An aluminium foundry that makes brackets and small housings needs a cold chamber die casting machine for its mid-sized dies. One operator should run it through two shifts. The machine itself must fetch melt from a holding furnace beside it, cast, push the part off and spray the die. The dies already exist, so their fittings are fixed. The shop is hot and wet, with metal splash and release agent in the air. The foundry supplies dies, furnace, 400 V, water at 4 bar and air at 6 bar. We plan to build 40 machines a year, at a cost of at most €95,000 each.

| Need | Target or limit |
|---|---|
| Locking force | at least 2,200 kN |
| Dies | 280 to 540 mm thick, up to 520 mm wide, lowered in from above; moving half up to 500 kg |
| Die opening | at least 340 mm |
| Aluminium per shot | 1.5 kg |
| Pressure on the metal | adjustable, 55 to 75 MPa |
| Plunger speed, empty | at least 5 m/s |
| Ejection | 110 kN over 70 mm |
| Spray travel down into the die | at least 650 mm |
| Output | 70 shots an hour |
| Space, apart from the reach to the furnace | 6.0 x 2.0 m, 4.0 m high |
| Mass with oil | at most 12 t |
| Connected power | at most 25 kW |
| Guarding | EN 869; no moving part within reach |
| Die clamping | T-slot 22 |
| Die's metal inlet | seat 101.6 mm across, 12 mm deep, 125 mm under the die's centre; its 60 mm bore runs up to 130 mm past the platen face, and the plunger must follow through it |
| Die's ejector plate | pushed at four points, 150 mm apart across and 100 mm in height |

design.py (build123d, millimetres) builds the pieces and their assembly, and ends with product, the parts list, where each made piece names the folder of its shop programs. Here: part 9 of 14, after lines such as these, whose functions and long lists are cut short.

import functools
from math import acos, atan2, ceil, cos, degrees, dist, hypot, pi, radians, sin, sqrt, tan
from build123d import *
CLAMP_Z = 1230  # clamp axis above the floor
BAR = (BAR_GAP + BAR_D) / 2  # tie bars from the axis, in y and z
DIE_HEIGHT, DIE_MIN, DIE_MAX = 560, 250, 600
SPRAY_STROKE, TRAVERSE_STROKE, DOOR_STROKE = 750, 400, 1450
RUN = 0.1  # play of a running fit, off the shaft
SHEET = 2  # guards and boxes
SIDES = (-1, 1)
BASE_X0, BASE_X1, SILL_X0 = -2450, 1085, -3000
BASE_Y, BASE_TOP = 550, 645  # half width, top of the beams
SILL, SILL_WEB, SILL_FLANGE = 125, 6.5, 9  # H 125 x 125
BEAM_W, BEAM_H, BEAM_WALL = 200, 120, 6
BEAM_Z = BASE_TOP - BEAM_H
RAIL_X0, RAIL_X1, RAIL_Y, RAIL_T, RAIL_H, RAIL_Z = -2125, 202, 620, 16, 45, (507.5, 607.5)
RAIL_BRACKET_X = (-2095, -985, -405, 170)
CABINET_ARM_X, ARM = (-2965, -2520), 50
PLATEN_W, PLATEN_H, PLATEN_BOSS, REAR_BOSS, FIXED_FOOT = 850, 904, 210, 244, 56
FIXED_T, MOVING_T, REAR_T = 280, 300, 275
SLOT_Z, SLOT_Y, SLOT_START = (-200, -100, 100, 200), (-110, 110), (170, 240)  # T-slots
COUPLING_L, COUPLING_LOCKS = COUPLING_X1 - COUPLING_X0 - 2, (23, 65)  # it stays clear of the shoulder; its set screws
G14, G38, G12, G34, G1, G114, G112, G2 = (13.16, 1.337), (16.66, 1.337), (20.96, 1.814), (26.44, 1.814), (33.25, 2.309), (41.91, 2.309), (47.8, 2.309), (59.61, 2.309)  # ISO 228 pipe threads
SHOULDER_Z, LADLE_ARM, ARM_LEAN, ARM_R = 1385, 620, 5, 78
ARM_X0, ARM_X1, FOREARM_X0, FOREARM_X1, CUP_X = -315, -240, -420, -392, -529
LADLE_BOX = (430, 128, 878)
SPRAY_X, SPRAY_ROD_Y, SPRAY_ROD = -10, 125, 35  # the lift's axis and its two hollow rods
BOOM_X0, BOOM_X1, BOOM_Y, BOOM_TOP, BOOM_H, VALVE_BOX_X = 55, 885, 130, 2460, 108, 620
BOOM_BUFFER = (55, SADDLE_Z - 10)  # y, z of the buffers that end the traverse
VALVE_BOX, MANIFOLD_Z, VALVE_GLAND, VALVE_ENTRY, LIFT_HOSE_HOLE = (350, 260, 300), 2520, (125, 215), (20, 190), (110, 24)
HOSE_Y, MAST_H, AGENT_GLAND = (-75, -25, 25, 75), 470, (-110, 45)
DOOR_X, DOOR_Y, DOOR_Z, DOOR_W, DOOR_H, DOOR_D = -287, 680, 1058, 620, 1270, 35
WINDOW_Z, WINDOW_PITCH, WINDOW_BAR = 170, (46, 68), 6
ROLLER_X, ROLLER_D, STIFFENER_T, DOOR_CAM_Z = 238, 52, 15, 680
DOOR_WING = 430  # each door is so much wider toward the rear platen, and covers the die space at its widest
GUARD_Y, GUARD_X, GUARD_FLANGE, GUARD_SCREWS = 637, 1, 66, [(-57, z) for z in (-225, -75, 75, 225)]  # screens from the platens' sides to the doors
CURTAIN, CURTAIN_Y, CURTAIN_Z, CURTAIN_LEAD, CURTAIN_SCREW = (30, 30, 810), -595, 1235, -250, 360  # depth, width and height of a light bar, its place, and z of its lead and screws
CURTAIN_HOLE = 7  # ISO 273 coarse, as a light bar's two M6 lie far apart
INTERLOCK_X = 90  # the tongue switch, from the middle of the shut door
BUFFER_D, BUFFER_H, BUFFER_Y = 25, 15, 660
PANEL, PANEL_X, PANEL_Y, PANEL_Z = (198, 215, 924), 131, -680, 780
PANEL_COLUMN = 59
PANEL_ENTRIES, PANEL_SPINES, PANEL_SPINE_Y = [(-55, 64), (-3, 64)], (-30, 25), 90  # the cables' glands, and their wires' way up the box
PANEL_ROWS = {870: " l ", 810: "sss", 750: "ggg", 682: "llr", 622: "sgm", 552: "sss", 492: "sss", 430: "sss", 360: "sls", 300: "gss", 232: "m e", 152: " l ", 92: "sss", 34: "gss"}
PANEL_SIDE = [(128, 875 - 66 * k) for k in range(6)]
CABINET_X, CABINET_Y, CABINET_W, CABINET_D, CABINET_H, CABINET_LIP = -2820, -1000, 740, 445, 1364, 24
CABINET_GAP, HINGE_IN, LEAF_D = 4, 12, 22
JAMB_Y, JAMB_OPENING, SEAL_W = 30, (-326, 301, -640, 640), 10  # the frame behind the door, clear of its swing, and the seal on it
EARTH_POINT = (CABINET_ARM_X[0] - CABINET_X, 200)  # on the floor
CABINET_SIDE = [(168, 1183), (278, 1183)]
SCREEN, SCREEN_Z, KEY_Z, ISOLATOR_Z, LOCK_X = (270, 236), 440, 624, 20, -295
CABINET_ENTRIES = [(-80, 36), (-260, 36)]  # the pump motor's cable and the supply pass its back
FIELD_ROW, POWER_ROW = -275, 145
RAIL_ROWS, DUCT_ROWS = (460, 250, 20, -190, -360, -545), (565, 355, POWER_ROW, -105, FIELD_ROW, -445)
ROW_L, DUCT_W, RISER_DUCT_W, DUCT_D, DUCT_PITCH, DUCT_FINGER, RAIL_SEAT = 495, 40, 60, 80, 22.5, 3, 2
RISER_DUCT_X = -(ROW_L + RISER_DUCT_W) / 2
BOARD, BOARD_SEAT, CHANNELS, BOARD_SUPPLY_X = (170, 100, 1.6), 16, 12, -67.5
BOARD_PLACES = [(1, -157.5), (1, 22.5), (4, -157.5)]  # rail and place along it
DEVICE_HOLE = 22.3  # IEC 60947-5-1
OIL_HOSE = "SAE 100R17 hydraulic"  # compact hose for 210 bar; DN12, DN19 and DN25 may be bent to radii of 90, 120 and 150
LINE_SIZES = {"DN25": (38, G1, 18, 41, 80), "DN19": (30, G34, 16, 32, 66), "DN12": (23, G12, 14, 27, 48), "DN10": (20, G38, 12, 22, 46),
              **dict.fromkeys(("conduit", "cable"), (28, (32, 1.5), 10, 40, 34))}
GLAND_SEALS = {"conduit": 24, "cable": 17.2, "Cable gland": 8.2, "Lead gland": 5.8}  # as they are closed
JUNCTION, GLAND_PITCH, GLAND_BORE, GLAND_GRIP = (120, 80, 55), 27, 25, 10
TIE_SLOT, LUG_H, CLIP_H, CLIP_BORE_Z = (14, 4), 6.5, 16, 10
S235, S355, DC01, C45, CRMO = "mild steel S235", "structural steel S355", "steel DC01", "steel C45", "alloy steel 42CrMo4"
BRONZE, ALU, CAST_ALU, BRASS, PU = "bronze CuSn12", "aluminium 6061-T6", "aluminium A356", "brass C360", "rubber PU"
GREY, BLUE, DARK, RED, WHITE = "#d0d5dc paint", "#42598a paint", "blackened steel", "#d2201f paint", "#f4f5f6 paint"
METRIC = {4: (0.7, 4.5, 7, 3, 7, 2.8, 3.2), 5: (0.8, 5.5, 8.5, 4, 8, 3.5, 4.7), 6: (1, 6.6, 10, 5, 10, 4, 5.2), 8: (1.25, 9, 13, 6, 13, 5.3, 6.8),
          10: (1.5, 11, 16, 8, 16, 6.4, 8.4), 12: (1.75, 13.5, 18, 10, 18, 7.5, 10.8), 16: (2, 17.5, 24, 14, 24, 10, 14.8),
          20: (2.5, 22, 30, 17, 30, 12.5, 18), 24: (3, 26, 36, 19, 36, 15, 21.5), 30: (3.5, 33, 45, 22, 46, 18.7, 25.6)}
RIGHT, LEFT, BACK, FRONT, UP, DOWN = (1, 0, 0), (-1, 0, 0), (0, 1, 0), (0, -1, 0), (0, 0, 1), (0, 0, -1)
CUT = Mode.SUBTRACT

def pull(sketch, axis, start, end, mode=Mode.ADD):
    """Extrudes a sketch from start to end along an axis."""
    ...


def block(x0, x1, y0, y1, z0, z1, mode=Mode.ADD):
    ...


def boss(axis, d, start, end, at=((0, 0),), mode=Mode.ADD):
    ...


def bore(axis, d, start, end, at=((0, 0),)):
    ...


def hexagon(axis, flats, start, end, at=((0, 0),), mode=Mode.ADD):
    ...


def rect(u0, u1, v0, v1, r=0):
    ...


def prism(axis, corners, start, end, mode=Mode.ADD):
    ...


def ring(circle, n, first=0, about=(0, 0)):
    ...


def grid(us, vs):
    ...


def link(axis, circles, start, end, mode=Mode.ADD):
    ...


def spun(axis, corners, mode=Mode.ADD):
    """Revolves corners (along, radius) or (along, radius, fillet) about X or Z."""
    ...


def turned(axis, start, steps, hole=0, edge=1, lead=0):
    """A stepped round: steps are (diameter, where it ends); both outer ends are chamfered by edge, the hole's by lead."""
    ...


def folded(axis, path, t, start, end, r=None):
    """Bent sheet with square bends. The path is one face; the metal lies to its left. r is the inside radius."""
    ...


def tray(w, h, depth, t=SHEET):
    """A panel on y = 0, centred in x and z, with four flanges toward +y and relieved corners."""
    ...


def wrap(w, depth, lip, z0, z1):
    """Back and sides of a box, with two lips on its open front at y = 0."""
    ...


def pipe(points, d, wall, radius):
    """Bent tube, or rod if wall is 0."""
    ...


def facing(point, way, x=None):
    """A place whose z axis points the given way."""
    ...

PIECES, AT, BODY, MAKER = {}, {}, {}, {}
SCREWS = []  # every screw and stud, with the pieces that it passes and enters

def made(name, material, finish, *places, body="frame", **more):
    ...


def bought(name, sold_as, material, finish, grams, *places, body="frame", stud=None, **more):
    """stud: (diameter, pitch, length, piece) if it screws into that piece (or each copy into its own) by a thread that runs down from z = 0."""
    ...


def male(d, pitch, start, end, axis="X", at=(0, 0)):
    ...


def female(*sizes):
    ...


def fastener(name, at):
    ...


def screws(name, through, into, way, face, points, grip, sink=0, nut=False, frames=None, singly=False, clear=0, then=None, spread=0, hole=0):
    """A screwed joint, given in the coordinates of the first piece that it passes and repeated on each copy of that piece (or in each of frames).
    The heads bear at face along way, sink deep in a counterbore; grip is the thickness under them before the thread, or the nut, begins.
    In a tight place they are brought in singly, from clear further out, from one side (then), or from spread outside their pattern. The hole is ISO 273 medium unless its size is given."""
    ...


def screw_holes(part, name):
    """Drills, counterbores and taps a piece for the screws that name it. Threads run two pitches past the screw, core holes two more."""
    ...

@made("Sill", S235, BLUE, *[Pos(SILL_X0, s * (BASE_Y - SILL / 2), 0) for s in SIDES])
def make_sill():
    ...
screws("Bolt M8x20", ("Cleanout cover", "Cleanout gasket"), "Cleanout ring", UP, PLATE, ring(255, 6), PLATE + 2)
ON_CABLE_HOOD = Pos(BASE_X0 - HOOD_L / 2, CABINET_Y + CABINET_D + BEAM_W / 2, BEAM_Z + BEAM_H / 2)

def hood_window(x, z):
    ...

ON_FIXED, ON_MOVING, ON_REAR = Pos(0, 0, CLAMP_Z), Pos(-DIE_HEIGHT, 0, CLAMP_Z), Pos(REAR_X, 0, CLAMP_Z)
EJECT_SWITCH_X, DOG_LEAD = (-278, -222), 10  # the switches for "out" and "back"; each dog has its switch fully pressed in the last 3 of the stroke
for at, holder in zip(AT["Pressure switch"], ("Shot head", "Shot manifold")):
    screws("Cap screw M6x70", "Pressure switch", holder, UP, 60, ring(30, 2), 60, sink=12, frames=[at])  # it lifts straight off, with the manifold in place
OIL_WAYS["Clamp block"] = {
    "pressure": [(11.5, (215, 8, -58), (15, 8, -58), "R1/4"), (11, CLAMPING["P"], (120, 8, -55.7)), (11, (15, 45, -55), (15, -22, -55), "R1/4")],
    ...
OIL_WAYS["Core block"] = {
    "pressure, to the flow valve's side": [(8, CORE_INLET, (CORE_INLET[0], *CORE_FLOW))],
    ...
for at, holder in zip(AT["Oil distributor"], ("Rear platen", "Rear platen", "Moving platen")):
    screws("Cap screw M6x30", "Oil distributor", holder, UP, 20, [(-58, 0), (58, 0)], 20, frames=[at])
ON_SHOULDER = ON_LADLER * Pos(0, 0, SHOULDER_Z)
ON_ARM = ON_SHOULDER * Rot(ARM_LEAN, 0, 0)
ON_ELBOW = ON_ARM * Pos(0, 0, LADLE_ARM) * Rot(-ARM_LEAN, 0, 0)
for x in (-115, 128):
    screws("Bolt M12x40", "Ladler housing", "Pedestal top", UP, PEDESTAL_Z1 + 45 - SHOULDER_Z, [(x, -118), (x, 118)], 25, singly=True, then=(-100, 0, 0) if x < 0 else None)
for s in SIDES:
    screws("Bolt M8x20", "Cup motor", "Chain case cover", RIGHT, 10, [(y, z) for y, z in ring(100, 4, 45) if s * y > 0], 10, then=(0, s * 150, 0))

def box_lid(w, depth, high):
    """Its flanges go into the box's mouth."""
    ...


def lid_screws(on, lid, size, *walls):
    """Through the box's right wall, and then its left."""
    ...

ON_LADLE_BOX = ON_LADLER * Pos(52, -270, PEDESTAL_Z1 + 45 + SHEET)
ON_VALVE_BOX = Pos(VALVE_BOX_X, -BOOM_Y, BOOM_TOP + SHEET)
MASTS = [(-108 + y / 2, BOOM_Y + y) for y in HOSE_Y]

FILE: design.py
@made("Hose mast", S235, "dark grey paint", *[AT["Valve box roof"][0] * Pos(x, y, 0) for x, y in MASTS], body="boom")
def make_hose_mast():
    with BuildPart() as p:
        pipe([(0, 0, -20), (0, 0, MAST_H + 45), (-100, 0, MAST_H + 45), (-100, 0, MAST_H - 20)], 21.3, 3.2, 33)
        screw_holes(p.part, "Hose mast")
    return p.part


@bought("Inlet coupling", "bulkhead quick coupling G3/4", "brass", "brass", 320, *[ON_VALVE_BOX * facing((VALVE_BOX[0] / 2, y, z), RIGHT) for y, z in ((170, 108), (70, 50))], body="boom", threads=[male(*G34, 0, -16, "Z")])
def make_inlet_coupling():
    with BuildPart() as p:
        turned("Z", -16, [(G34[0], 0), (34, 45), (26, 110), (42, 150), (24, 175)], 7.2)
    return p.part


@bought("Bulkhead nut", "lock nut G3/4", "brass", "brass", 25, *[at * Pos(0, 0, -SHEET) for at in AT["Inlet coupling"]], body="boom", threads=[female(*G34, 0, -8, "Z")])
def make_bulkhead_nut():
    with BuildPart() as p:
        hexagon("Z", 36, -8, 0)
        bore("Z", G34[0], -8, 0)
    return p.part


# ======== Sliding doors
ON_DOORS = [Pos(DOOR_X, 0, DOOR_Z) * Rot(0, 0, a) * Pos(0, -DOOR_Y, 0) for a in (0, 180)]
DOORS, DOOR_WINGS = ["front door", "rear door"], (-DOOR_WING, DOOR_WING)  # along each door's own x


@made("Door rail", C45, DARK, *[Pos(RAIL_X0, s * RAIL_Y, z) for s in SIDES for z in RAIL_Z])
def make_door_rail():
    with BuildPart() as p:
        prism("X", rect(-RAIL_T / 2, RAIL_T / 2, -RAIL_H / 2, RAIL_H / 2, 2), 0, RAIL_X1 - RAIL_X0)
        screw_holes(p.part, "Door rail")
    return p.part


for s in SIDES:
    screws("Button screw M10x30", "Door rail", "Rail bracket", (0, s, 0), s * RAIL_T / 2, [(x - RAIL_X0, 0) for x in RAIL_BRACKET_X], RAIL_T, frames=AT["Door rail"][1 + s:3 + s])


ON_BUFFERS = [facing((DOOR_X + x, s * BUFFER_Y, sum(RAIL_Z) / 2), way, (0, s, 0)) for s in SIDES
              for x, way in ((DOOR_W / 2 + BUFFER_H, LEFT), (-DOOR_W / 2 - BUFFER_H - DOOR_STROKE, RIGHT))]


@made("Door stop", S235, BLUE, *ON_BUFFERS)
def make_door_stop():
    with BuildPart() as p:
        block(BASE_Y - BUFFER_Y, 15, -25, 25, -12, 0)
        screw_holes(p.part, "Door stop")
    return p.part


@bought("Door buffer", "rubber buffer 25 x 15 with a steel stud M8 x 10", "rubber NBR", "black rubber", 18, *ON_BUFFERS, facing((BOOM_X0, *BOOM_BUFFER), RIGHT), facing((BOOM_X1, *BOOM_BUFFER), LEFT),
        body=["frame"] * 4 + ["boom"] * 2, stud=(8, 1.25, 10, ["Door stop"] * 4 + ["Boom nose", "Boom tail"]))
def make_door_buffer():
    """Four stop the doors, and two the sprayer's boom."""
    with BuildPart() as p:
        turned("Z", -10, [(8, 0), (BUFFER_D, BUFFER_H)])
    return p.part


def door_leaf(wing):
    """A tray with a grid window, widened by wing toward its sign in x."""
    with BuildPart(mode=Mode.PRIVATE) as leaf:
        tray(DOOR_W + abs(wing), DOOR_H, DOOR_D)
    add(Pos(wing / 2, 0, 0) * leaf.part)
    with BuildSketch() as panes:
        with Locations((0, WINDOW_Z)):
            with GridLocations(*WINDOW_PITCH, 5, 5):
                RectangleRounded(WINDOW_PITCH[0] - WINDOW_BAR, WINDOW_PITCH[1] - WINDOW_BAR, 2)
    pull(panes.sketch, "Y", 0, SHEET, CUT)
    bore("Y", 11, 0, SHEET, [(-ROLLER_X if wing > 0 else ROLLER_X, z) for z in (22, 138)])  # the handle's ends pass here to the stiffener


@made("Door", DC01, GREY, ON_DOORS[0], body=DOORS[0])
def make_door():
    with BuildPart() as p:
        door_leaf(DOOR_WINGS[0])
        screw_holes(p.part, "Door")
    return p.part


@made("Rear door", DC01, GREY, ON_DOORS[1], body=DOORS[1])
def make_rear_door():
    with BuildPart() as p:
        door_leaf(DOOR_WINGS[1])
        screw_holes(p.part, "Rear door")
    return p.part


@made("Door pane", "PC", "#14151c plastic", *[at * Pos(0, SHEET, WINDOW_Z) for at in ON_DOORS], body=DOORS)
def make_door_pane():
    with BuildPart() as p:
        prism("Y", rect(-135, 135, -190, 190, 10), 0, 6)  # smoked
    return p.part


@made("Door stiffener", S235, GREY, *[at * Pos(s * ROLLER_X + wing * (s * wing > 0), SHEET, 0) for s in SIDES for at, wing in zip(ON_DOORS, DOOR_WINGS)], body=DOORS * 2)
def make_door_stiffener():
    with BuildPart() as p:
        block(-25, 25, 0, STIFFENER_T, 10 - DOOR_H / 2, DOOR_H / 2 - 10)
        screw_holes(p.part, "Door stiffener")
    return p.part


ROLLERS = grid((-ROLLER_X, ROLLER_X), (RAIL_Z[0] - (RAIL_H + ROLLER_D) / 2 - 0.2 - DOOR_Z, RAIL_Z[1] + (RAIL_H + ROLLER_D) / 2 - DOOR_Z))


@bought("Door roller", "double flanged track roller 52 on a ball bearing, axle tapped M10", "steel", "steel", 520,
        *[at * facing((x + wing * (x * wing > 0), SHEET + STIFFENER_T, z), BACK) for x, z in ROLLERS for at, wing in zip(ON_DOORS, DOOR_WINGS)], body=DOORS * 4)
def make_door_roller():
    with BuildPart() as p:
        middle, half = DOOR_Y - RAIL_Y - SHEET - STIFFENER_T, RAIL_T / 2 + 0.2
        turned("Z", 0, [(26, middle - half - 5), (ROLLER_D + 12, middle - half), (ROLLER_D, middle + half), (ROLLER_D + 12, middle + half + 5)])
        screw_holes(p.part, "Door roller")
    return p.part


for leaf, wing in zip(("Door", "Rear door"), DOOR_WINGS):
    screws("Button screw M10x30", (leaf, "Door stiffener"), "Door roller", FRONT, 0, [(x + wing * (x * wing > 0), z) for x, z in ROLLERS], SHEET + STIFFENER_T)


@made("Door handle", S235, GREY, *[at * Pos(s * ROLLER_X, 0, 80) for at, s in zip(ON_DOORS, (1, -1))], body=DOORS)
def make_door_handle():
    with BuildPart() as p:
        pipe([(0, SHEET, -58), (0, -42, -58), (0, -42, 58), (0, SHEET, 58)], 10, 0, 15)
    return p.part


@bought("Position switch", "position switch EN 50041 with roller plunger and gland, 1 NO 1 NC, 240 V 3 A", "zinc", "light grey paint", 220,
        *[ON_MOVING * Pos(x, -PLATEN_W / 2, -20) for x in EJECT_SWITCH_X], *[at * Pos(0, DOOR_Y - BASE_Y, DOOR_CAM_Z - DOOR_Z) for at in ON_DOORS], body=["moving platen"] * 2 + ["frame"] * 2)
def make_position_switch():
    """Two read the ejector's dogs; two more, close the second guard channel by their NO contact while a shut door's cam presses them.
    Its back is y = 0; the roller's top, pressed in by 3, is z = 0."""
    with BuildPart() as p:
        prism("Y", rect(-20, 20, -125, -45, 4), -40, 0)
        block(-15, 15, -37, -7, -45, -24)
        boss("Z", 12, -24, -10, [(0, -22)])
        boss("Y", 16, -26, -18, [(0, -8)])
        boss("Z", 22, -143, -125, [(0, -22)])
        screw_holes(p.part, "Position switch")
    return p.part


for k, holder in ((0, "Moving platen"), (2, "Top beam")):
    screws("Cap screw M5x50", "Position switch", holder, FRONT, -40, [(-15, -55), (15, -115)], 40, frames=AT["Position switch"][k:k + 2])


@made("Door cam", S235, GREY, *[at * Pos(0, SHEET, DOOR_CAM_Z - DOOR_Z) for at in ON_DOORS], body=DOORS)
def make_door_cam():
    with BuildPart() as p:
        prism("Y", [(-15, 0), (15, 0), (35, 7), (35, 10), (-35, 10), (-35, 7)], 0, DOOR_Y - BASE_Y - 14)
        screw_holes(p.part, "Door cam")
    return p.part


@bought("Interlock switch", "tongue-operated guard switch ISO 14119 type 2, NC contact forced open as the tongue leaves, two glands and through terminals, 240 V 3 A", "zinc", "dark grey paint", 300,
        *[facing((DOOR_X + INTERLOCK_X, s * BASE_Y, DOOR_CAM_Z), UP, (-s, 0, 0)) for s in SIDES])
def make_interlock_switch():
    """The first guard channel. It is closed only with the tongue of a shut door in its head, and stays open over all the rest of the door's travel."""
    with BuildPart() as p:
        prism("Y", rect(-26, 26, -125, -15, 4), -40, 0)
        block(-20, 20, -40, -4, -15, 25)
        block(-20, 20, -32, -12, 8.5, 14.5, CUT)
        boss("Z", 19, -143, -125, [(-13, -22), (13, -22)])
        screw_holes(p.part, "Interlock switch")
    return p.part


@bought("Interlock tongue", "coded flat actuator for a tongue-operated guard switch", "stainless steel", "steel", 55,
        *[Pos(DOOR_X, s * (BASE_Y + 22), DOOR_CAM_Z + 11.5) * Rot(90 + 90 * s, 0, 0) for s in SIDES], body=DOORS)
def make_interlock_tongue():
    with BuildPart() as p:
        prism("Z", [(-10, -50), (10, -50), (10, -8, 5), (INTERLOCK_X + 8, -8, 4), (INTERLOCK_X + 8, 8, 4), (-10, 8)], -1.5, 1.5)
        prism("Z", rect(INTERLOCK_X - 8, INTERLOCK_X + 2, -4, 4, 1), -1.5, 1.5, CUT)
        screw_holes(p.part, "Interlock tongue")
    return p.part


screws("Cap screw M5x50", "Interlock switch", "Top beam", FRONT, -40, [(-15, -55), (15, -115)], 40)
for at, way in zip(AT["Interlock tongue"], (UP, DOWN)):
    screws("Button screw M6x12", "Interlock tongue", "Door cam", way, 1.5 * way[2], [(0, -20), (0, -40)], 3, frames=[at])


# ---- The ends of the die space. In a screen's coordinates the platen's side is y = 0 and the die lies toward +x.
GUARD_W = GUARD_Y - PLATEN_W / 2
ON_PLATEN_SIDE = Pos(-GUARD_X, PLATEN_W / 2, 0)


@made("Platen screen", DC01, GREY, ON_FIXED * Rot(0, 180, 0) * ON_PLATEN_SIDE, *[ON_MOVING * Rot(turn, 0, 0) * ON_PLATEN_SIDE for turn in (0, 180)], body=["frame"] + ["moving platen"] * 2)
def make_platen_screen():
    """Closes the gap between a platen and a door. The button panel closes the fourth."""
    with BuildPart() as p:
        folded("Z", [(-GUARD_FLANGE, 0), (0, 0), (0, GUARD_W - SHEET), (40, GUARD_W - SHEET)], SHEET, -PLATEN_H / 2, PLATEN_H / 2)
        for s in SIDES:
            block(-GUARD_FLANGE, 0, 0, BAR + PLATEN_BOSS / 2 - PLATEN_W / 2 + 4, s * 245, s * PLATEN_H / 2, CUT)  # clears the tie bar's boss
        for z in SLOT_Z:
            prism("Y", rect(-42, -9, z - 21, z + 21, 2), 0, SHEET, CUT)  # lets the T-nuts into their slots
        bore("X", 14, -SHEET, 0, [(-CURTAIN_Y - PLATEN_W / 2, CLAMP_Z - CURTAIN_Z - CURTAIN_LEAD)])  # a light bar's gland
        screw_holes(p.part, "Platen screen")
    return p.part


for at, holder in zip(AT["Platen screen"], ("Fixed platen", "Moving platen", "Moving platen")):
    screws("Button screw M6x12", "Platen screen", holder, BACK, SHEET, GUARD_SCREWS, SHEET, frames=[at])


@bought("Light bar", "one of the twin bars of a safety light curtain IEC 61496 type 4, 14 mm resolution, 790 high, 0.1 to 3 m, two safety outputs, 15 ms, 24 V 3 W, IP67, with spatter shield",
        "aluminium", "yellow paint", 900, Pos(-DIE_HEIGHT - GUARD_X, CURTAIN_Y, CURTAIN_Z), Pos(PANEL_X - PANEL[0] / 2, CURTAIN_Y, CURTAIN_Z) * Rot(0, 0, 180), body=["moving platen", "frame"])
def make_light_bar():
    """One rides on the moving platen, so that the beams span the die space at any opening, as a second guard behind the front door.
    A broken beam acts as an open door. The beams lie 300 from the die, which allows 0.15 s to stop."""
    with BuildPart() as p:
        deep, wide, high = CURTAIN
        prism("Z", rect(0, deep, -wide / 2, wide / 2, 3), -high / 2, high / 2)
        prism("X", rect(-7, 7, 10 - high / 2, high / 2 - 10, 3), deep - 1, deep, CUT)  # window
        boss("X", 12, -12, 0, [(0, CURTAIN_LEAD)])  # gland
        screw_holes(p.part, "Light bar")
    return p.part


for at, holder in zip(AT["Light bar"], ("Platen screen", "Panel side")):
    screws("Button screw M6x12", holder, "Light bar", LEFT, -SHEET, [(0, s * CURTAIN_SCREW) for s in SIDES], SHEET, frames=[at], hole=CURTAIN_HOLE)


# ======== Cabinet
ON_CABINET = Pos(CABINET_X, CABINET_Y, SILL + ARM + 3)
ON_LEAF = ON_CABINET * Pos(0, 0, CABINET_H / 2)
LEAF_W, LEAF_H = (v - 2 * (CABINET_LIP + CABINET_GAP) for v in (CABINET_W, CABINET_H))
HINGE = (LEAF_W / 2 - HINGE_IN, HINGE_IN)
EYES = [(s * (CABINET_W / 2 - 28), CABINET_D / 2) for s in SIDES]
ON_CABINET_ENTRIES = [ON_CABINET * facing((x, CABINET_D, z), BACK) for x, z in CABINET_ENTRIES]


@made("Cabinet shell", DC01, GREY, ON_CABINET)
def make_cabinet_shell():
    with BuildPart() as p:
        wrap(CABINET_W, CABINET_D, CABINET_LIP, 0, CABINET_H)
        bore("X", DEVICE_HOLE, CABINET_W / 2 - SHEET, CABINET_W / 2, CABINET_SIDE)
        bore("Y", 30, CABINET_D - SHEET, CABINET_D, CABINET_ENTRIES)
        x, _, z = ON_CABLE_HOOD.position - ON_CABINET.position
        prism("Y", hood_window(x, z), CABINET_D - SHEET, CABINET_D, CUT)
        bore("Y", 10, CABINET_D - SHEET, CABINET_D, [(x, z + CABINET_H / 2) for x, z in PLATE_STUDS])
    return p.part


def cabinet_end(rail):
    """Floor or roof, with the door frame's rail bent on along a path (y, z)."""
    a = CABINET_W / 2 - CABINET_LIP
    prism("Z", rect(-CABINET_W / 2, CABINET_W / 2, 0, CABINET_D, 2 * SHEET), 0, 3)
    block(-a - 3, a + 3, 0, 9, 0, 3, CUT)  # bend reliefs
    folded("X", rail, 3, -a, a)
    bore("Z", METRIC[10][1], 0, 3, [HINGE])


@made("Cabinet floor", DC01, GREY, ON_CABINET * Pos(0, 0, -3))
def make_cabinet_floor():
    with BuildPart() as p:
        cabinet_end([(0, 3 + CABINET_LIP), (0, 0), (CABINET_LIP, 0)])
        screw_holes(p.part, "Cabinet floor")
    return p.part


@made("Cabinet roof", DC01, GREY, ON_CABINET * Pos(0, 0, CABINET_H))
def make_cabinet_roof():
    with BuildPart() as p:
        cabinet_end([(CABINET_LIP, 3), (0, 3), (0, -CABINET_LIP)])
        bore("Z", 13.5, 0, 3, EYES + [(0, CABINET_D / 2)])
        screw_holes(p.part, "Cabinet roof")
    return p.part


screws("Bolt M8x20", "Cabinet floor", "Cabinet arm", UP, 3, grid([x - CABINET_X for x in CABINET_ARM_X], (70, 360)), 3)
screws("Bolt M8x20", "Cabinet floor", "Cabinet arm", UP, 3, [EARTH_POINT], 3)  # earths cabinet and base on bare metal
EARTH_BOLT = SCREWS[-1]["copy"]


PLATE_STUDS = grid((-280, 280), (-605, 605))


@made("Plate stud", S235, GREY, *[ON_LEAF * facing((x, CABINET_D - SHEET, z), FRONT) for x, z in PLATE_STUDS])
def make_plate_stud():
    with BuildPart() as p:
        turned("Z", -SHEET, [(10, 0), (25, 25)], edge=0.5)  # plug welded
        screw_holes(p.part, "Plate stud")
    return p.part


@made("Mounting plate", "galvanised steel DX51D", "zinc steel", ON_LEAF * Pos(0, CABINET_D - SHEET - 25, 0))
def make_mounting_plate():
    with BuildPart() as p:
        prism("Y", rect(-310, 310, -618, 618, 5), -2.5, 0)
        prism("Y", rect(ROW_L / 2 + 5, 340, FIELD_ROW - 50, FIELD_ROW + 50, 10), -2.5, 0, CUT)
        screw_holes(p.part, "Mounting plate")
    return p.part


screws("Bolt M8x20", "Mounting plate", "Plate stud", FRONT, -2.5, PLATE_STUDS, 2.5)


@bought("Eye bolt", "lifting eye bolt DIN 580 M12", "steel", "zinc steel", 180, *[AT["Cabinet roof"][0] * Pos(x, y, 3) for x, y in EYES], threads=[male(12, 1.75, 0, -20.5, "Z")])
def make_eye_bolt():
    with BuildPart() as p:
        turned("Z", -20.5, [(12, 0), (30, 8)])
        with Locations(Pos(0, 0, 28) * Rot(90, 0, 0)):
            Torus(21, 6)
    return p.part


EYE_NUTS = [fastener("Nut M12", at * Pos(0, 0, -3) * Rot(180, 0, 0)) for at in AT["Eye bolt"]]
BEACON = "rotating beacon 120, red, 24 V"


@bought("Beacon base", BEACON, "ABS", "#f0eee2 plastic", 380, AT["Cabinet roof"][0] * Pos(0, CABINET_D / 2, 3))
def make_beacon_base():
    with BuildPart() as p:
        spun("Z", [(0, 0), (0, 52), (15, 60), (68, 60), (68, 0)])
        screw_holes(p.part, "Beacon base")
    return p.part


@bought("Beacon dome", BEACON, "PC", "#8c1c30 plastic", 160, AT["Beacon base"][0] * Pos(0, 0, 68))
def make_beacon_dome():
    with BuildPart() as p:
        spun("Z", [(0, 0), (0, 57), (95, 52, 36), (95, 0)])
    return p.part


screws("Button screw M6x12", "Cabinet roof", "Beacon base", DOWN, 0, ring(76, 3, 90, (0, CABINET_D / 2)), 3, clear=60)


@made("Cabinet door", DC01, GREY, ON_LEAF, body="cabinet door")
def make_cabinet_door():
    with BuildPart() as p:
        tray(LEAF_W, LEAF_H, LEAF_D)
        bore("Z", 8, -LEAF_H / 2, LEAF_H / 2, [HINGE])
        block(10 - SCREEN[0] / 2, SCREEN[0] / 2 - 10, 0, SHEET, SCREEN_Z + 10 - SCREEN[1] / 2, SCREEN_Z + SCREEN[1] / 2 - 10, CUT)
        bore("Y", DEVICE_HOLE, 0, SHEET, [(0, KEY_Z), (0, ISOLATOR_Z)])
        link("Y", [(LOCK_X, 0, 12.5), (LOCK_X, -40, 12.5)], 0, SHEET, CUT)
        screw_holes(p.part, "Cabinet door")
    return p.part


@made("Hinge block", S235, GREY, ON_CABINET * Pos(*HINGE, 0), ON_CABINET * Pos(*HINGE, CABINET_H) * Rot(180, 0, 0), threads=[female(10, 1.5, 0, CABINET_LIP + CABINET_GAP - RUN, "Z")])
def make_hinge_block():
    with BuildPart() as p:
        high = CABINET_LIP + CABINET_GAP - RUN
        spun("Z", [(0, 5), (0, 6), (3, 9), (high - 0.5, 9), (high, 8.5), (high, 5)])  # its bevel clears the rail's bend and takes the weld
    return p.part


@made("Hinge pin", "free-cutting steel 11SMnPb30", "zinc steel", *AT["Hinge block"], threads=[male(10, 1.5, 0, 26, "Z")])
def make_hinge_pin():
    with BuildPart() as p:
        turned("Z", -4, [(10, 26), (8 - 2 * RUN, 38)], edge=0.5)
        hexagon("Z", 14, -7, -3)
    return p.part


@made("Door jamb", DC01, GREY, ON_LEAF * Pos(0, JAMB_Y, 0))
def make_door_jamb():
    """A frame, welded tight all round, that shuts the gap about the door."""
    with BuildPart() as p:
        block(SHEET - CABINET_W / 2, CABINET_W / 2 - SHEET, 0, SHEET, -CABINET_H / 2, CABINET_H / 2)
        prism("Y", rect(*JAMB_OPENING, 10), 0, SHEET, CUT)
    return p.part


@bought("Door seal", "self-adhesive hollow EPDM door seal 10 x 32, endless, 3.85 m, for IP54", "rubber EPDM", "black rubber", 480, *AT["Door jamb"])
def make_door_seal():
    """The door's inner face squeezes it by 4."""
    x0, x1, z0, z1 = JAMB_OPENING
    with BuildPart() as p:
        prism("Y", rect(x0 - SEAL_W, x1 + SEAL_W, z0 - SEAL_W, z1 + SEAL_W, 10 + SEAL_W), SHEET - JAMB_Y - 0.4, 0)
        prism("Y", rect(*JAMB_OPENING, 10), -JAMB_Y, 0, CUT)
    return p.part


def on_leaf(x, z):
    return ON_LEAF * facing((x, 0, z), FRONT)


@bought("Touch screen", "touch panel 10.4 inch, cut-out 250 x 216, 24 V 12 W", "PC-ABS V0", "#33405e plastic", 1600, on_leaf(0, SCREEN_Z), body="cabinet door")
def make_touch_screen():
    with BuildPart() as p:
        a, b = SCREEN[0] / 2, SCREEN[1] / 2
        prism("Z", rect(-a, a, -b, b, 5), 0, 6)
        block(10.5 - a, a - 10.5, 10.5 - b, b - 10.5, -52, 0)
        block(-106, 106, -80, 80, 4, 6, CUT)
        block(-4, 4, -7, 7, -57, -52)  # bridge for a cable tie
        block(-4, 4, -4, 4, -55, -52, CUT)
    return p.part


@made("Screen frame", ALU, GREY, on_leaf(0, SCREEN_Z), body="cabinet door")
def make_screen_frame():
    with BuildPart() as p:
        a, b = SCREEN[0] / 2, SCREEN[1] / 2
        prism("Z", rect(-a - 55, a + 30, -b - 18, b + 18, 4), 0, 10)
        prism("Z", rect(-a - 0.2, a + 0.2, -b - 0.2, b + 0.2, 5), 0, 6, CUT)
        prism("Z", rect(3 - a, a - 3, 3 - b, b - 3, 5), 0, 10, CUT)
        screw_holes(p.part, "Screen frame")
    return p.part


screws("Tapping screw 4.2x9.5", "Cabinet door", "Screen frame", BACK, SHEET, grid((-150, 150), (SCREEN_Z - 120, SCREEN_Z + 120)), SHEET)


@bought("Screen handle", "bow handle 64, tapped M5", "steel", "chrome", 45, on_leaf(-172, SCREEN_Z) * Pos(0, 0, 10), body="cabinet door")
def make_screen_handle():
    with BuildPart() as p:
        pipe([(0, -32, 0), (0, -32, 26), (0, 32, 26), (0, 32, 0)], 9, 0, 10)
        screw_holes(p.part, "Screen handle")
    return p.part


screws("Cap screw M5x20", ("Cabinet door", "Screen frame"), "Screen handle", BACK, SHEET, [(-172, SCREEN_Z - 32), (-172, SCREEN_Z + 32)], SHEET + 10)


@bought("Main switch", "door coupling handle of the main breaker, lockable, front plate 80", "PA6 V0", "#8b94ad plastic", 420, on_leaf(0, ISOLATOR_Z), body="cabinet door")
def make_main_switch():
    with BuildPart() as p:
        prism("Z", rect(-40, 40, -40, 40, 5), 0, 14)
        turned("Z", -20, [(20, 0), (56, 24)])
        prism("Z", rect(-7, 7, -27, 27, 4), 24, 40)
        spun("Z", [(-20, 0), (-20, 8), (-8, 5), (-8, 0)], CUT)  # takes the breaker's shaft as the door shuts
        screw_holes(p.part, "Main switch")
    return p.part


screws("Tapping screw 4.2x9.5", "Cabinet door", "Main switch", BACK, SHEET, grid((-24, 24), [ISOLATOR_Z]), SHEET)


LOCK = "quarter-turn door handle 135 with key cylinder and square spindle"


@bought("Cabinet lock", LOCK, "zinc", "black paint", 220, on_leaf(LOCK_X, 0), body="cabinet door")
def make_cabinet_lock():
    with BuildPart() as p:
        prism("Z", rect(-14, 14, -76, 76, 8), 0, 3)
        prism("Z", rect(-14, 14, -62, 62, 8), 0, 14)
        boss("Z", 20, -JAMB_Y - SHEET + RUN, 0)
        bore("Z", 14 + RUN, -JAMB_Y - SHEET, 14)
        screw_holes(p.part, "Cabinet lock")
    return p.part


@bought("Lock handle", LOCK, "zinc", "black paint", 90, *AT["Cabinet lock"], body="cabinet latch")
def make_lock_handle():
    with BuildPart() as p:
        prism("Z", rect(-9, 9, -60, 45, 6), 14, 19)
        boss("Z", 14, -JAMB_Y - SHEET, 14)
        block(-4.5, 4.5, -4.5, 4.5, -JAMB_Y - SHEET - 3.5, 0)
        screw_holes(p.part, "Lock handle")
    return p.part


RAMP_EDGE, RAMP_DEPTH, RAMP_ANGLE = [(10, 25), (-60, 4)], 3.5, 20  # the lock cam's lead-in, which draws the door onto its seal


@made("Lock cam", S235, "zinc steel", AT["Cabinet lock"][0] * Pos(0, 0, -JAMB_Y - SHEET), body="cabinet latch")
def make_lock_cam():
    with BuildPart() as p:
        link("Z", [(0, 0, 12), (-40, 0, 9)], -4, 0)  # turns behind the jamb
        block(-4.55, 4.55, -4.55, 4.55, -4, 0, CUT)
        foot = Plane((*RAMP_EDGE[0], -RAMP_DEPTH), x_dir=Vector(RAMP_EDGE[1]) - Vector(RAMP_EDGE[0]), z_dir=UP)
        split(bisect_by=Plane(foot.location * Rot(RAMP_ANGLE, 0, 0)), keep=Keep.BOTTOM)
        screw_holes(p.part, "Lock cam")
    return p.part


screws("Button screw M6x12", "Lock cam", "Lock handle", DOWN, -4, [(0, 0)], 0.5)
screws("Tapping screw 4.2x9.5", "Cabinet lock", "Cabinet door", UP, 3, [(0, -69), (0, 69)], 3)


# ======== Switchgear. On the mounting plate x runs to the right, y up and z toward the door.
ON_PLATE = AT["Mounting plate"][0] * facing((0, -2.5, 0), FRONT)
# Width, height, height of the front, depth of the shoulders and of the front, poles in a row and their pitch
GEAR = {"Main breaker": (55, 140, 70, 110, 144, 3, 17), "Circuit breaker": (53.4, 85, 45, 49.5, 73.5, 3, 17.8), "Contactor": (44.6, 85, 51, 73.4, 102.5, 3, 12),
        "Overload relay": (44.6, 85, 45, 65, 95, 3, 12), "Motor starter": (22.3, 99, 50, 80, 112, 3, 6), "Power supply": (85, 125, 90, 110, 133.5, 6, 7.6),
        "Safety relay": (44.6, 99, 50, 80, 112, 12, 3.5), "Controller": (130, 100, 50, 55, 75, 20, 5), "IO module": (157, 100, 50, 55, 75, 40, 3.5),
        "Power terminals": (157, 56, 24, 42, 52, 12, 12.2), "Control terminals": (157, 48, 20, 37, 45, 44, 3.5)}
# Each device of the circuit diagram: its piece, rail and place along it
TAGS = {"A1": ("Controller", 0, -182), "A2": ("IO module", 0, -37), "A3": ("IO module", 0, 121), "A4": ("Safety relay", 0, 222.5),
        "K4": ("Contactor", 1, 135), "Q2": ("Motor starter", 1, 180), "Q3": ("Motor starter", 1, 225),
        "G1": ("Power supply", 2, -204), "F3": ("Circuit breaker", 2, -133), "F2": ("Circuit breaker", 2, -67.5), "Q1": ("Main breaker", 2, 0),
        "K1": ("Contactor", 2, 67.5), "F1": ("Overload relay", 2, 112.5), "K2": ("Contactor", 2, 180), "K3": ("Contactor", 2, 225),
        "X2": ("Control terminals", 3, -157.5), "X3": ("Control terminals", 3, 0), "X4": ("Control terminals", 3, 157.5),
        "X5": ("Control terminals", 4, 9), "X6": ("Power terminals", 4, 167), "X1": ("Power terminals", 5, -147.5)}


def on_rail(row, x):
    return ON_PLATE * Pos(x, RAIL_ROWS[row], RAIL_SEAT)


def switchgear(name, sold_as, grams, finish="light grey plastic"):
    return bought(name, sold_as, "PA6 V0", finish, grams, *[on_rail(*place) for piece, *place in TAGS.values() if piece == name])


def rail_foot(w):
    """Snaps over the flanges of a rail."""
    half = [(17.8, 0), (17, 3), (17, 4.45), (17.55, 4.45), (17.55, 5.5)]
    prism("X", half + [(-y, z) for y, z in reversed(half)], -w / 2, w / 2, CUT)


def rail_device(name):
    w, high, front, shoulder, deep, poles, pitch = GEAR[name]
    half = [(high / 2, 0), (high / 2, shoulder), (front / 2, shoulder), (front / 2, deep)]
    prism("X", half + [(-y, z) for y, z in reversed(half)], -w / 2, w / 2)
    rail_foot(w)
    bore("Z", min(0.6 * pitch, 7), shoulder - 5, shoulder, grid([(k - (poles - 1) / 2) * pitch for k in range(poles)], [s * (high / 2 - 7) for s in SIDES]))  # terminal screws


@bought("Mounting rail", "top hat rail EN 60715 35 x 7.5, cut to length", "steel", "zinc steel", 170, *[ON_PLATE * Pos(0, y, 0) for y in RAIL_ROWS])
def make_mounting_rail():
    with BuildPart() as p:
        folded("X", [(-17.5, 6.5), (-13.5, 6.5), (-13.5, 0), (13.5, 0), (13.5, 6.5), (17.5, 6.5)], 1, -ROW_L / 2, ROW_L / 2, 0.8)
        screw_holes(p.part, "Mounting rail")
    return p.part


screws("Button screw M6x12", "Mounting rail", "Mounting plate", UP, 1, [(-150, 0), (150, 0)], 1)


def duct(length, wide, gaps):
    """A duct along x with its lid, and with gaps {x: width} between the fingers of both walls."""
    block(-length / 2, length / 2, -wide / 2, wide / 2, 0, DUCT_D)
    block(-length / 2, length / 2, 1.5 - wide / 2, wide / 2 - 1.5, 1.5, DUCT_D - 1.5, CUT)
    for x, gap in gaps.items():
        block(x - gap / 2, x + gap / 2, -wide / 2, wide / 2, 6, DUCT_D - 6, CUT)


DUCT_GAPS = {k * DUCT_PITCH: DUCT_PITCH - DUCT_FINGER for k in range(-10, 11)} | {TAGS[tag][2]: 3 * DUCT_PITCH - DUCT_FINGER for tag in ("F2", "Q1", "K1")}
DUCTS = {y: f"Wire duct-{k}" for k, y in enumerate(DUCT_ROWS, 1)}


@bought("Wire duct", "slotted wiring duct 40 x 80 with lid, self-adhesive, cut to length and broken out for the thick wires", "PVC", "grey plastic", 125, *[ON_PLATE * Pos(0, y, 0) for y in DUCTS])
def make_wire_duct():
    with BuildPart() as p:
        duct(ROW_L, DUCT_W, DUCT_GAPS)
    return p.part


RISER_DUCT_Y = (DUCT_ROWS[0] + DUCT_ROWS[-1]) / 2


@bought("Riser duct", "wiring duct 60 x 80 with lid, self-adhesive, cut to length and broken out at each row", "PVC", "grey plastic", 540, ON_PLATE * Pos(RISER_DUCT_X, RISER_DUCT_Y, 0) * Rot(0, 0, 90))
def make_riser_duct():
    with BuildPart() as p:
        duct(DUCT_ROWS[0] - DUCT_ROWS[-1] + DUCT_W + 10, RISER_DUCT_W, {y - RISER_DUCT_Y: DUCT_W - 3 for y in DUCT_ROWS})
    return p.part


@switchgear("Main breaker", "main circuit breaker and isolator 3 pole 50 A 400 V, with rotary drive and door shaft", 1100)
def make_main_breaker():
    with BuildPart() as p:
        rail_device("Main breaker")
        boss("Z", 40, 140, 165)
        boss("Z", 8, 165, ON_PLATE.position.Y - CABINET_Y - RAIL_SEAT - 10)
    return p.part


@switchgear("Circuit breaker", "miniature circuit breaker 3 pole C10 400 V", 300)
def make_circuit_breaker():
    with BuildPart() as p:
        rail_device("Circuit breaker")
        block(-24, 24, -2, 6, 73, 83)  # toggle
    return p.part


@switchgear("Contactor", "contactor AC-3, 3 pole 25 A 400 V, 24 V coil with suppressor", 380)
def make_contactor():
    with BuildPart() as p:
        rail_device("Contactor")
    return p.part


@switchgear("Overload relay", "thermal overload relay 17 to 25 A on a rail adapter", 260)
def make_overload_relay():
    with BuildPart() as p:
        rail_device("Overload relay")
    return p.part


@switchgear("Motor starter", "hybrid reversing starter 400 V with overload protection, 0.18 to 2.4 A, 24 V inputs", 210)
def make_motor_starter():
    with BuildPart() as p:
        rail_device("Motor starter")
    return p.part


@switchgear("Power supply", "switching power supply for a rail, 230 V in, 24 V 20 A out", 1300, "aluminium")
def make_power_supply():
    with BuildPart() as p:
        rail_device("Power supply")
    return p.part


@switchgear("Safety relay", "safety relay with four two-channel inputs and two zones, 24 V 3 W", 280, "yellow plastic")
def make_safety_relay():
    with BuildPart() as p:
        rail_device("Safety relay")
    return p.part


@switchgear("Controller", "programmable controller, 16 fast inputs, 9 outputs, 2 differential analogue inputs and 2 analogue outputs 0 to 10 V, 16 bit, 0.1 ms, two RS-485 ports, 24 V 14 W", 580, "dark grey plastic")
def make_controller():
    """Terminals 17 to 20 are analogue: above they read the plunger's way, below they set the pump's pressure."""
    with BuildPart() as p:
        rail_device("Controller")
    return p.part


@switchgear("IO module", "controller extension with side bus, 40 inputs, 16 outputs of 0.5 A, 24 V 6 W", 480, "dark grey plastic")
def make_io_module():
    with BuildPart() as p:
        rail_device("IO module")
    return p.part


@switchgear("Power terminals", "row of 12 rail terminals for wires up to 25 mm2, 101 A, with end stops; its earth terminals bond to the rail", 420)
def make_power_terminals():
    with BuildPart() as p:
        rail_device("Power terminals")
    return p.part


@switchgear("Control terminals", "row of 44 rail terminals 1.5 mm2 17 A with bridges and end stops, the first with a 4 A fuse; its earth terminals bond to the rail", 230)
def make_control_terminals():
    with BuildPart() as p:
        rail_device("Control terminals")
    return p.part


@bought("Board carrier", "open rail carrier for a board 170 x 100", "PA6 V0", "green plastic", 150, *[on_rail(*place) for place in BOARD_PLACES])
def make_board_carrier():
    with BuildPart() as p:
        a, b, top = BOARD[0] / 2 + RUN, BOARD[1] / 2 + RUN, BOARD_SEAT + BOARD[2] + RUN
        block(-a - 2, a + 2, -b - 2, b + 2, 0, top)
        block(-a, a, -b, b, BOARD_SEAT, top, CUT)
        block(1.5 - a, a - 1.5, 1.5 - b, b - 1.5, 8, top, CUT)
        for s in SIDES:
            block(-a, a, s * (b - 20), s * (b - 12), 8, BOARD_SEAT)  # bears the screwdriver's push on the terminals
            prism("Y", [(s * (a - 0.6), top), (s * (a + 2), top), (s * (a + 2), top + 3), (s * (a + 0.6), top + 3)], -20, 20)  # barb
        rail_foot(2 * a + 4)
    return p.part


@made("Driver board", "FR4", "green plastic", *[at * Pos(0, 0, BOARD_SEAT) for at in AT["Board carrier"]])
def make_driver_board():
    """Twelve fused high-side switches, each of which lets an output of the controller work a solenoid of 1.5 A."""
    with BuildPart() as p:
        block(-BOARD[0] / 2, BOARD[0] / 2, -BOARD[1] / 2, BOARD[1] / 2, 0, BOARD[2])
    return p.part


# ======== Button panel
ON_PANEL = Pos(PANEL_X, PANEL_Y, PANEL_Z)
PANEL_GAP = -PLATEN_W / 2 - PANEL_Y - PANEL[1]
PANEL_FEET = (300, 600)


@made("Panel box", DC01, GREY, ON_PANEL)
def make_panel_box():
    with BuildPart() as p:
        folded("Z", [(PANEL[0] / 2, 0), (PANEL[0] / 2, PANEL[1]), (-PANEL[0] / 2, PANEL[1])], SHEET, -SHEET, PANEL[2] + SHEET)
        bore("X", DEVICE_HOLE, PANEL[0] / 2 - SHEET, PANEL[0] / 2, PANEL_SIDE)
        screw_holes(p.part, "Panel box")
    return p.part


@made("Panel side", DC01, GREY, ON_PANEL)
def make_panel_side():
    with BuildPart() as p:
        a, top = PANEL[0] / 2, PANEL[2] + SHEET
        folded("Y", [(a - SHEET, top), (-a, top), (-a, -SHEET), (a - SHEET, -SHEET)], SHEET, 0, PANEL[1] - SHEET)
        prism("Z", ring(4 * SHEET, 4, 0, (a - SHEET, PANEL[1] - SHEET)), -SHEET, top, CUT)  # clears the box's bend
        bore("Z", 30, -SHEET, 0, PANEL_ENTRIES)
        bore("X", 14, -a, SHEET - a, [(CURTAIN_Y - PANEL_Y, CURTAIN_Z + CURTAIN_LEAD - PANEL_Z)])  # the light curtain's gland
        screw_holes(p.part, "Panel side")
    return p.part


def panel_places(kinds):
    return [((k - 1) * PANEL_COLUMN, z) for z, row in PANEL_ROWS.items() for k, kind in enumerate(row) if kind in kinds]


def on_panel(kind):
    return [ON_PANEL * facing((x, 0, z), FRONT) for x, z in panel_places(kind)]


@made("Panel lid", DC01, WHITE, ON_PANEL * Pos(0, 0, PANEL[2] / 2))
def make_panel_lid():
    with BuildPart() as p:
        box_lid(*PANEL)
        bore("Y", DEVICE_HOLE, 0, SHEET, [(x, z - PANEL[2] / 2) for x, z in panel_places("sglrme")])
        screw_holes(p.part, "Panel lid")
    return p.part


@made("Panel spacer", S235, GREY, *[ON_PANEL * Pos(0, PANEL[1], z) for z in PANEL_FEET])
def make_panel_spacer():
    with BuildPart() as p:
        block(-72, 72, 0, PANEL_GAP, -15, 15)
        screw_holes(p.part, "Panel spacer")
    return p.part


screws("Cap screw M10x45", "Panel spacer", "Fixed platen", FRONT, 12, [(-45, 0), (25, 0)], PANEL_GAP - 12, sink=12)
screws("Bolt M8x20", "Panel box", "Panel spacer", FRONT, PANEL[1] - SHEET, grid((-62, 62), PANEL_FEET), SHEET)
lid_screws(ON_PANEL, "Panel lid", PANEL, "Panel box", "Panel side")


@made("Warning plate", DC01, RED, ON_PANEL * Pos(PANEL[0] / 2, PANEL[1], 380))
def make_warning_plate():
    with BuildPart() as p:
        prism("Y", [(-30, 0), (150, 0, 6), (150, 195, 6), (-30, 195)], 0, 1.5)
        screw_holes(p.part, "Warning plate")
    return p.part


screws("Tapping screw 4.2x9.5", "Warning plate", "Panel box", BACK, 1.5, [(-18, 25), (-18, 170)], 1.5)
DEVICE_THREAD = [male(22, 1.5, -1, -14, "Z")]


def button(d=22.5, high=13):
    turned("Z", -14, [(22, 0), (29.5, 10), (22, 11), (d, high)])

@bought("Selector", "selector switch 22 mm, 3 positions", "PA6", "black plastic", 22, *on_panel("s"), *[ON_PANEL * facing((PANEL[0] / 2, y, z), RIGHT) for y, z in PANEL_SIDE], threads=DEVICE_THREAD)
def make_selector():
    with BuildPart() as p:
        button()
        prism("Z", rect(-4, 4, -14, 14, 3), 12, 28)
    return p.part


@bought("Key switch", "key selector switch 22 mm, 2 positions", "PA6", "black plastic", 45, on_leaf(0, KEY_Z) * Rot(0, 0, 90), *[ON_CABINET * facing((CABINET_W / 2, y, z), RIGHT) for y, z in CABINET_SIDE],
        body=["cabinet door", "frame", "frame"], threads=DEVICE_THREAD)
def make_key_switch():
    with BuildPart() as p:
        button(26, 20)
        prism("X", rect(-12, 12, 19, 42, 5), -1.5, 1.5)
    return p.part


@bought("Green button", "industrial push button 22 mm, momentary, green", "PA6", "#2f8064 plastic", 16, *on_panel("g"), threads=DEVICE_THREAD)
def make_green_button():
    with BuildPart() as p:
        button()
    return p.part


@bought("Lit button", "industrial push button 22 mm, momentary, green, lit 24 V, guarded", "PA6", "#6aa860 plastic", 20, *on_panel("l"), threads=DEVICE_THREAD)
def make_lit_button():
    with BuildPart() as p:
        button(34, 20)
        bore("Z", 26, 15, 20)
    return p.part


@bought("Red button", "industrial push button 22 mm, momentary, red", "PA6", "#a81e32 plastic", 16, *on_panel("r"), threads=DEVICE_THREAD)
def make_red_button():
    with BuildPart() as p:
        button(26, 17)
    return p.part


@bought("Start button", "mushroom push button 22 mm, momentary, green, head 48", "PA6", "#1f6460 plastic", 30, *on_panel("m"), threads=DEVICE_THREAD)
def make_start_button():
    with BuildPart() as p:
        button(22.5, 22)
        spun("Z", [(20, 0), (20, 24), (32, 24, 9), (32, 0)])
    return p.part


@bought("Emergency stop", "emergency stop 22 mm, latching, head 40, 2 NC", "PA6", "#d2201f plastic", 35, *on_panel("e"), threads=DEVICE_THREAD)
def make_emergency_stop():
    with BuildPart() as p:
        button(22.5, 22)
        spun("Z", [(20, 0), (20, 20), (34, 20, 8), (34, 0)])
    return p.part


DEVICES = ("Key switch", "Selector", "Green button", "Lit button", "Red button", "Start button", "Emergency stop")

@bought("Contact block", "ring nut and contact blocks for a 22 mm device, 10 A", "PA6", "grey plastic", 24, *[at * Pos(0, 0, -SHEET) for name in DEVICES for at in AT[name]],
        body=[b for name in DEVICES for b in BODY[name]], threads=[female(22, 1.5, 0, -10, "Z")])
def make_contact_block():
    with BuildPart() as p:
        boss("Z", 29, -14, 0)
        block(-15, 15, -20, 20, -50, -14)
        bore("Z", 22, -13, 0)
    return p.part


@bought("Earth tab", "weld-on earth tab 6.3", "steel", "copper", 1, ON_LEAF * facing((200, SHEET, 250), BACK), ON_PANEL * facing((PANEL[0] / 2 - SHEET, PANEL_SPINE_Y, 190), LEFT),
        ON_VALVE_BOX * facing((-30, VALVE_BOX[1] - SHEET, 190), FRONT), ON_LADLE_BOX * facing((-40, LADLE_BOX[1] - SHEET, 180), FRONT), body=["cabinet door", "frame", "boom", "frame"])
def make_earth_tab():
    with BuildPart() as p:
        block(-8, 8, -10, 10, 0, 0.8)
        block(-3.15, 3.15, -0.4, 0.4, 0, 11)
    return p.part


# ======== Set screws of the hubs and dogs
@bought("Set screw", "ISO4026 M6x10", "steel", DARK, 1.5, AT["Pinion"][0] * facing((-54, 30.5, 0), BACK), *[at * facing((0, -18, 0), FRONT) for at in AT["Trip dog"]],
        AT["Wheel hub"][0] * Rot(45, 0, 0) * Pos(15, 0, 19), AT["Pump coupling"][0] * facing((0, 37.5, 30), BACK), ON_SHOULDER * Pos(74, 0, 44),
        *[AT["Plunger coupling"][0] * Pos(x, 0, 31) for x in COUPLING_LOCKS], body=["pinion", "ejector", "ejector", "hand wheel", "pump rotor", "ladle arm", "plunger", "plunger"])
def make_set_screw():
    with BuildPart() as p:
        turned("Z", -10, [(6, 0)], edge=0.8)
        hexagon("Z", 3, -3, 0, mode=CUT)
    return p.part


# ======== Hoses and oil tubes. A line runs from end to end past the points that the fitter leads it by.
PORTS = {size: [] for size in LINE_SIZES}  # (piece, place, body) of each screwed fitting
HARNESSES = []
BEFORE_LIDS = "Position switch-4"  # the last step before the hood and the lids go on


def end(copy, at, by="fitting"):
    """A line's end on a copy; it leaves along the z axis of at."""
    return {"on": copy, "by": by, "at": list(at.position), "out": list(Plane(at).z_dir)}


def led(on, *points):
    """Points that a line is led by, given in the frame on."""
    return [list((on * Pos(point)).position) for point in points]


def held(at, **by):
    """A hold, a breakout or the end of a jacket; the bundle lies along the z axis of at."""
    return {**by, "at": list(at.position), "along": list(Plane(at).z_dir)}


def tied(copy, at, high):
    """A tie round a bundle that lies along the x axis of at, this high over it."""
    return held(at * facing((0, 0, high), RIGHT), tie=copy)


def port(size, piece, point, way, k=1):
    """An end on a fitting that is screwed into a piece."""
    PORTS[size].append((piece, facing(point, way), BODY[piece][k - 1]))
    return {**end(f"{piece}-{k}", facing(point, way) * Pos(0, 0, LINE_SIZES[size][4])), "drawn": f"Fitting {size}-{len(PORTS[size])}"}


def line(name, kind, d, start, run, finish, holds=None, colour="black"):
    HARNESSES.append({"name": name, "ends": {"a": start, "b": finish}, "holds": holds or {}, "runs": [["a", *run, "b"]],
                      "cables": [{"kind": f"{colour} {kind}", "d": d, "from": "a", "to": "b"}]})


def hose(name, size, start, run, finish, of=OIL_HOSE):
    line(name, f"{of} hose {size}", LINE_SIZES[size][0], port(size, *start), run, port(size, *finish))


def fitting(size):
    """Stud, hexagon, swivel nut and crimped ferrule, whose bore runs on in the hose; or a gland with its cap and seal."""
    d, (thread, _), length, flats, reach = LINE_SIZES[size]
    turned("Z", -length, [(thread, 0.5 * reach), (d + 5, reach)])
    for z0, z1 in ((0, 0.16 * reach), (0.22 * reach, 0.46 * reach)):
        hexagon("Z", flats, z0, z1)
    if size in GLAND_SEALS:
        bore("Z", GLAND_BORE, -length, reach - 2 * GLAND_GRIP)
        bore("Z", GLAND_SEALS[size], 0, reach)
    else:
        bore("Z", round(0.58 * d), -length, reach - 1)


def fitted(size):
    """What the parts list says of all fittings of one size."""
    pieces, _, on = zip(*PORTS[size])
    return dict(body=list(on), stud=(*LINE_SIZES[size][1], LINE_SIZES[size][2], list(pieces)))


CLIPS = {  # the piece that each is screwed into, and its place
    "side arm": ("Rear platen", ON_REAR * facing((400, -PLATEN_W / 2, 70), FRONT)),
    "arm's end": ("Rear platen", ON_REAR * facing((625, -PLATEN_W / 2, -85), FRONT, UP)),
    "far side": ("Rear platen", ON_REAR * facing((250, PLATEN_W / 2, 150), BACK, UP)),
    "far arm": ("Rear platen", ON_REAR * facing((330, PLATEN_W / 2, -145), BACK)),
    "pivot": ("Rear platen", ON_REAR * facing((REAR_T, -350, 200), RIGHT)),
    "front pin": ("Moving platen", ON_MOVING * facing((-MOVING_T, -370, 0), LEFT, UP)),
    **{f"ejector {k}": ("Moving platen", ON_MOVING * facing((-MOVING_T, y, 240), LEFT)) for k, y in ((1, 120), (2, -160))},
    "core": ("Moving platen", ON_MOVING * facing((-250, BAR + PLATEN_BOSS / 2, BAR), BACK, UP)),
    **{f"base end {k}": ("Cross beam", facing((BASE_X0, y, BEAM_Z + BEAM_H / 2), LEFT, way)) for k, y, way in ((1, -60, BACK), (2, 320, (0, 1, 1)))},
    "yoke": ("Lift yoke", AT["Lift yoke"][0] * facing((0, -SPRAY_ROD_Y - 32, 10), FRONT, UP)),
    "forearm": ("Forearm cover", ON_ELBOW * facing((FOREARM_X1 + 3, -18, -130), RIGHT, UP)),
    "shoulder": ("Ladle arm", ON_ARM * facing((ARM_X1 - 25, ARM_R, 40), BACK, DOWN))}


@bought("Tube clip", "screw-in tube clip and tie mount 6 mm, stud M5", "steel", "zinc steel", 12, *[at for _, at in CLIPS.values()],
        body=[BODY[piece][0] for piece, _ in CLIPS.values()], stud=(5, 0.8, 8, [piece for piece, _ in CLIPS.values()]))
def make_tube_clip():
    with BuildPart() as p:
        boss("Z", 5, -8, 0)
        prism("X", rect(-6, 6, 0, CLIP_H, 3), -6, 6)
        bore("X", 6, -6, 6, [(0, CLIP_BORE_Z)])
    return p.part


def clips_in(*pieces):
    return [f"Tube clip-{k}" for k, (piece, _) in enumerate(CLIPS.values(), 1) if piece in pieces]


def clip(name, d=0):
    """A hold in a clip, or on it for a bundle of d across."""
    copy, at = f"Tube clip-{list(CLIPS).index(name) + 1}", CLIPS[name][1]
    return tied(copy, at, CLIP_H + (d + 1) / 2) if d else held(at * facing((0, 0, CLIP_BORE_Z), RIGHT), by=copy)


@bought("Tie lug", "weld-on bridge for a cable tie", "steel", "steel", 12, *[Pos(x, BASE_Y - 15, BASE_TOP) for x in range(320, -1600, -620)],
        ON_LEAF * facing((CABINET_W / 2 - SHEET, 70, 520), LEFT, DOWN), ON_LEAF * facing((215, SHEET, 200), BACK, LEFT), body=["frame"] * 5 + ["cabinet door"])
def make_tie_lug():
    with BuildPart() as p:
        folded("Y", [(-30, 0), (-5, 0), (-5, LUG_H - 2), (5, LUG_H - 2), (5, 0), (30, 0)], 2, -6, 6, 1)
    return p.part


def lug(k, d):
    return tied(f"Tie lug-{k}", AT["Tie lug"][k - 1], LUG_H + (d + 1) / 2)
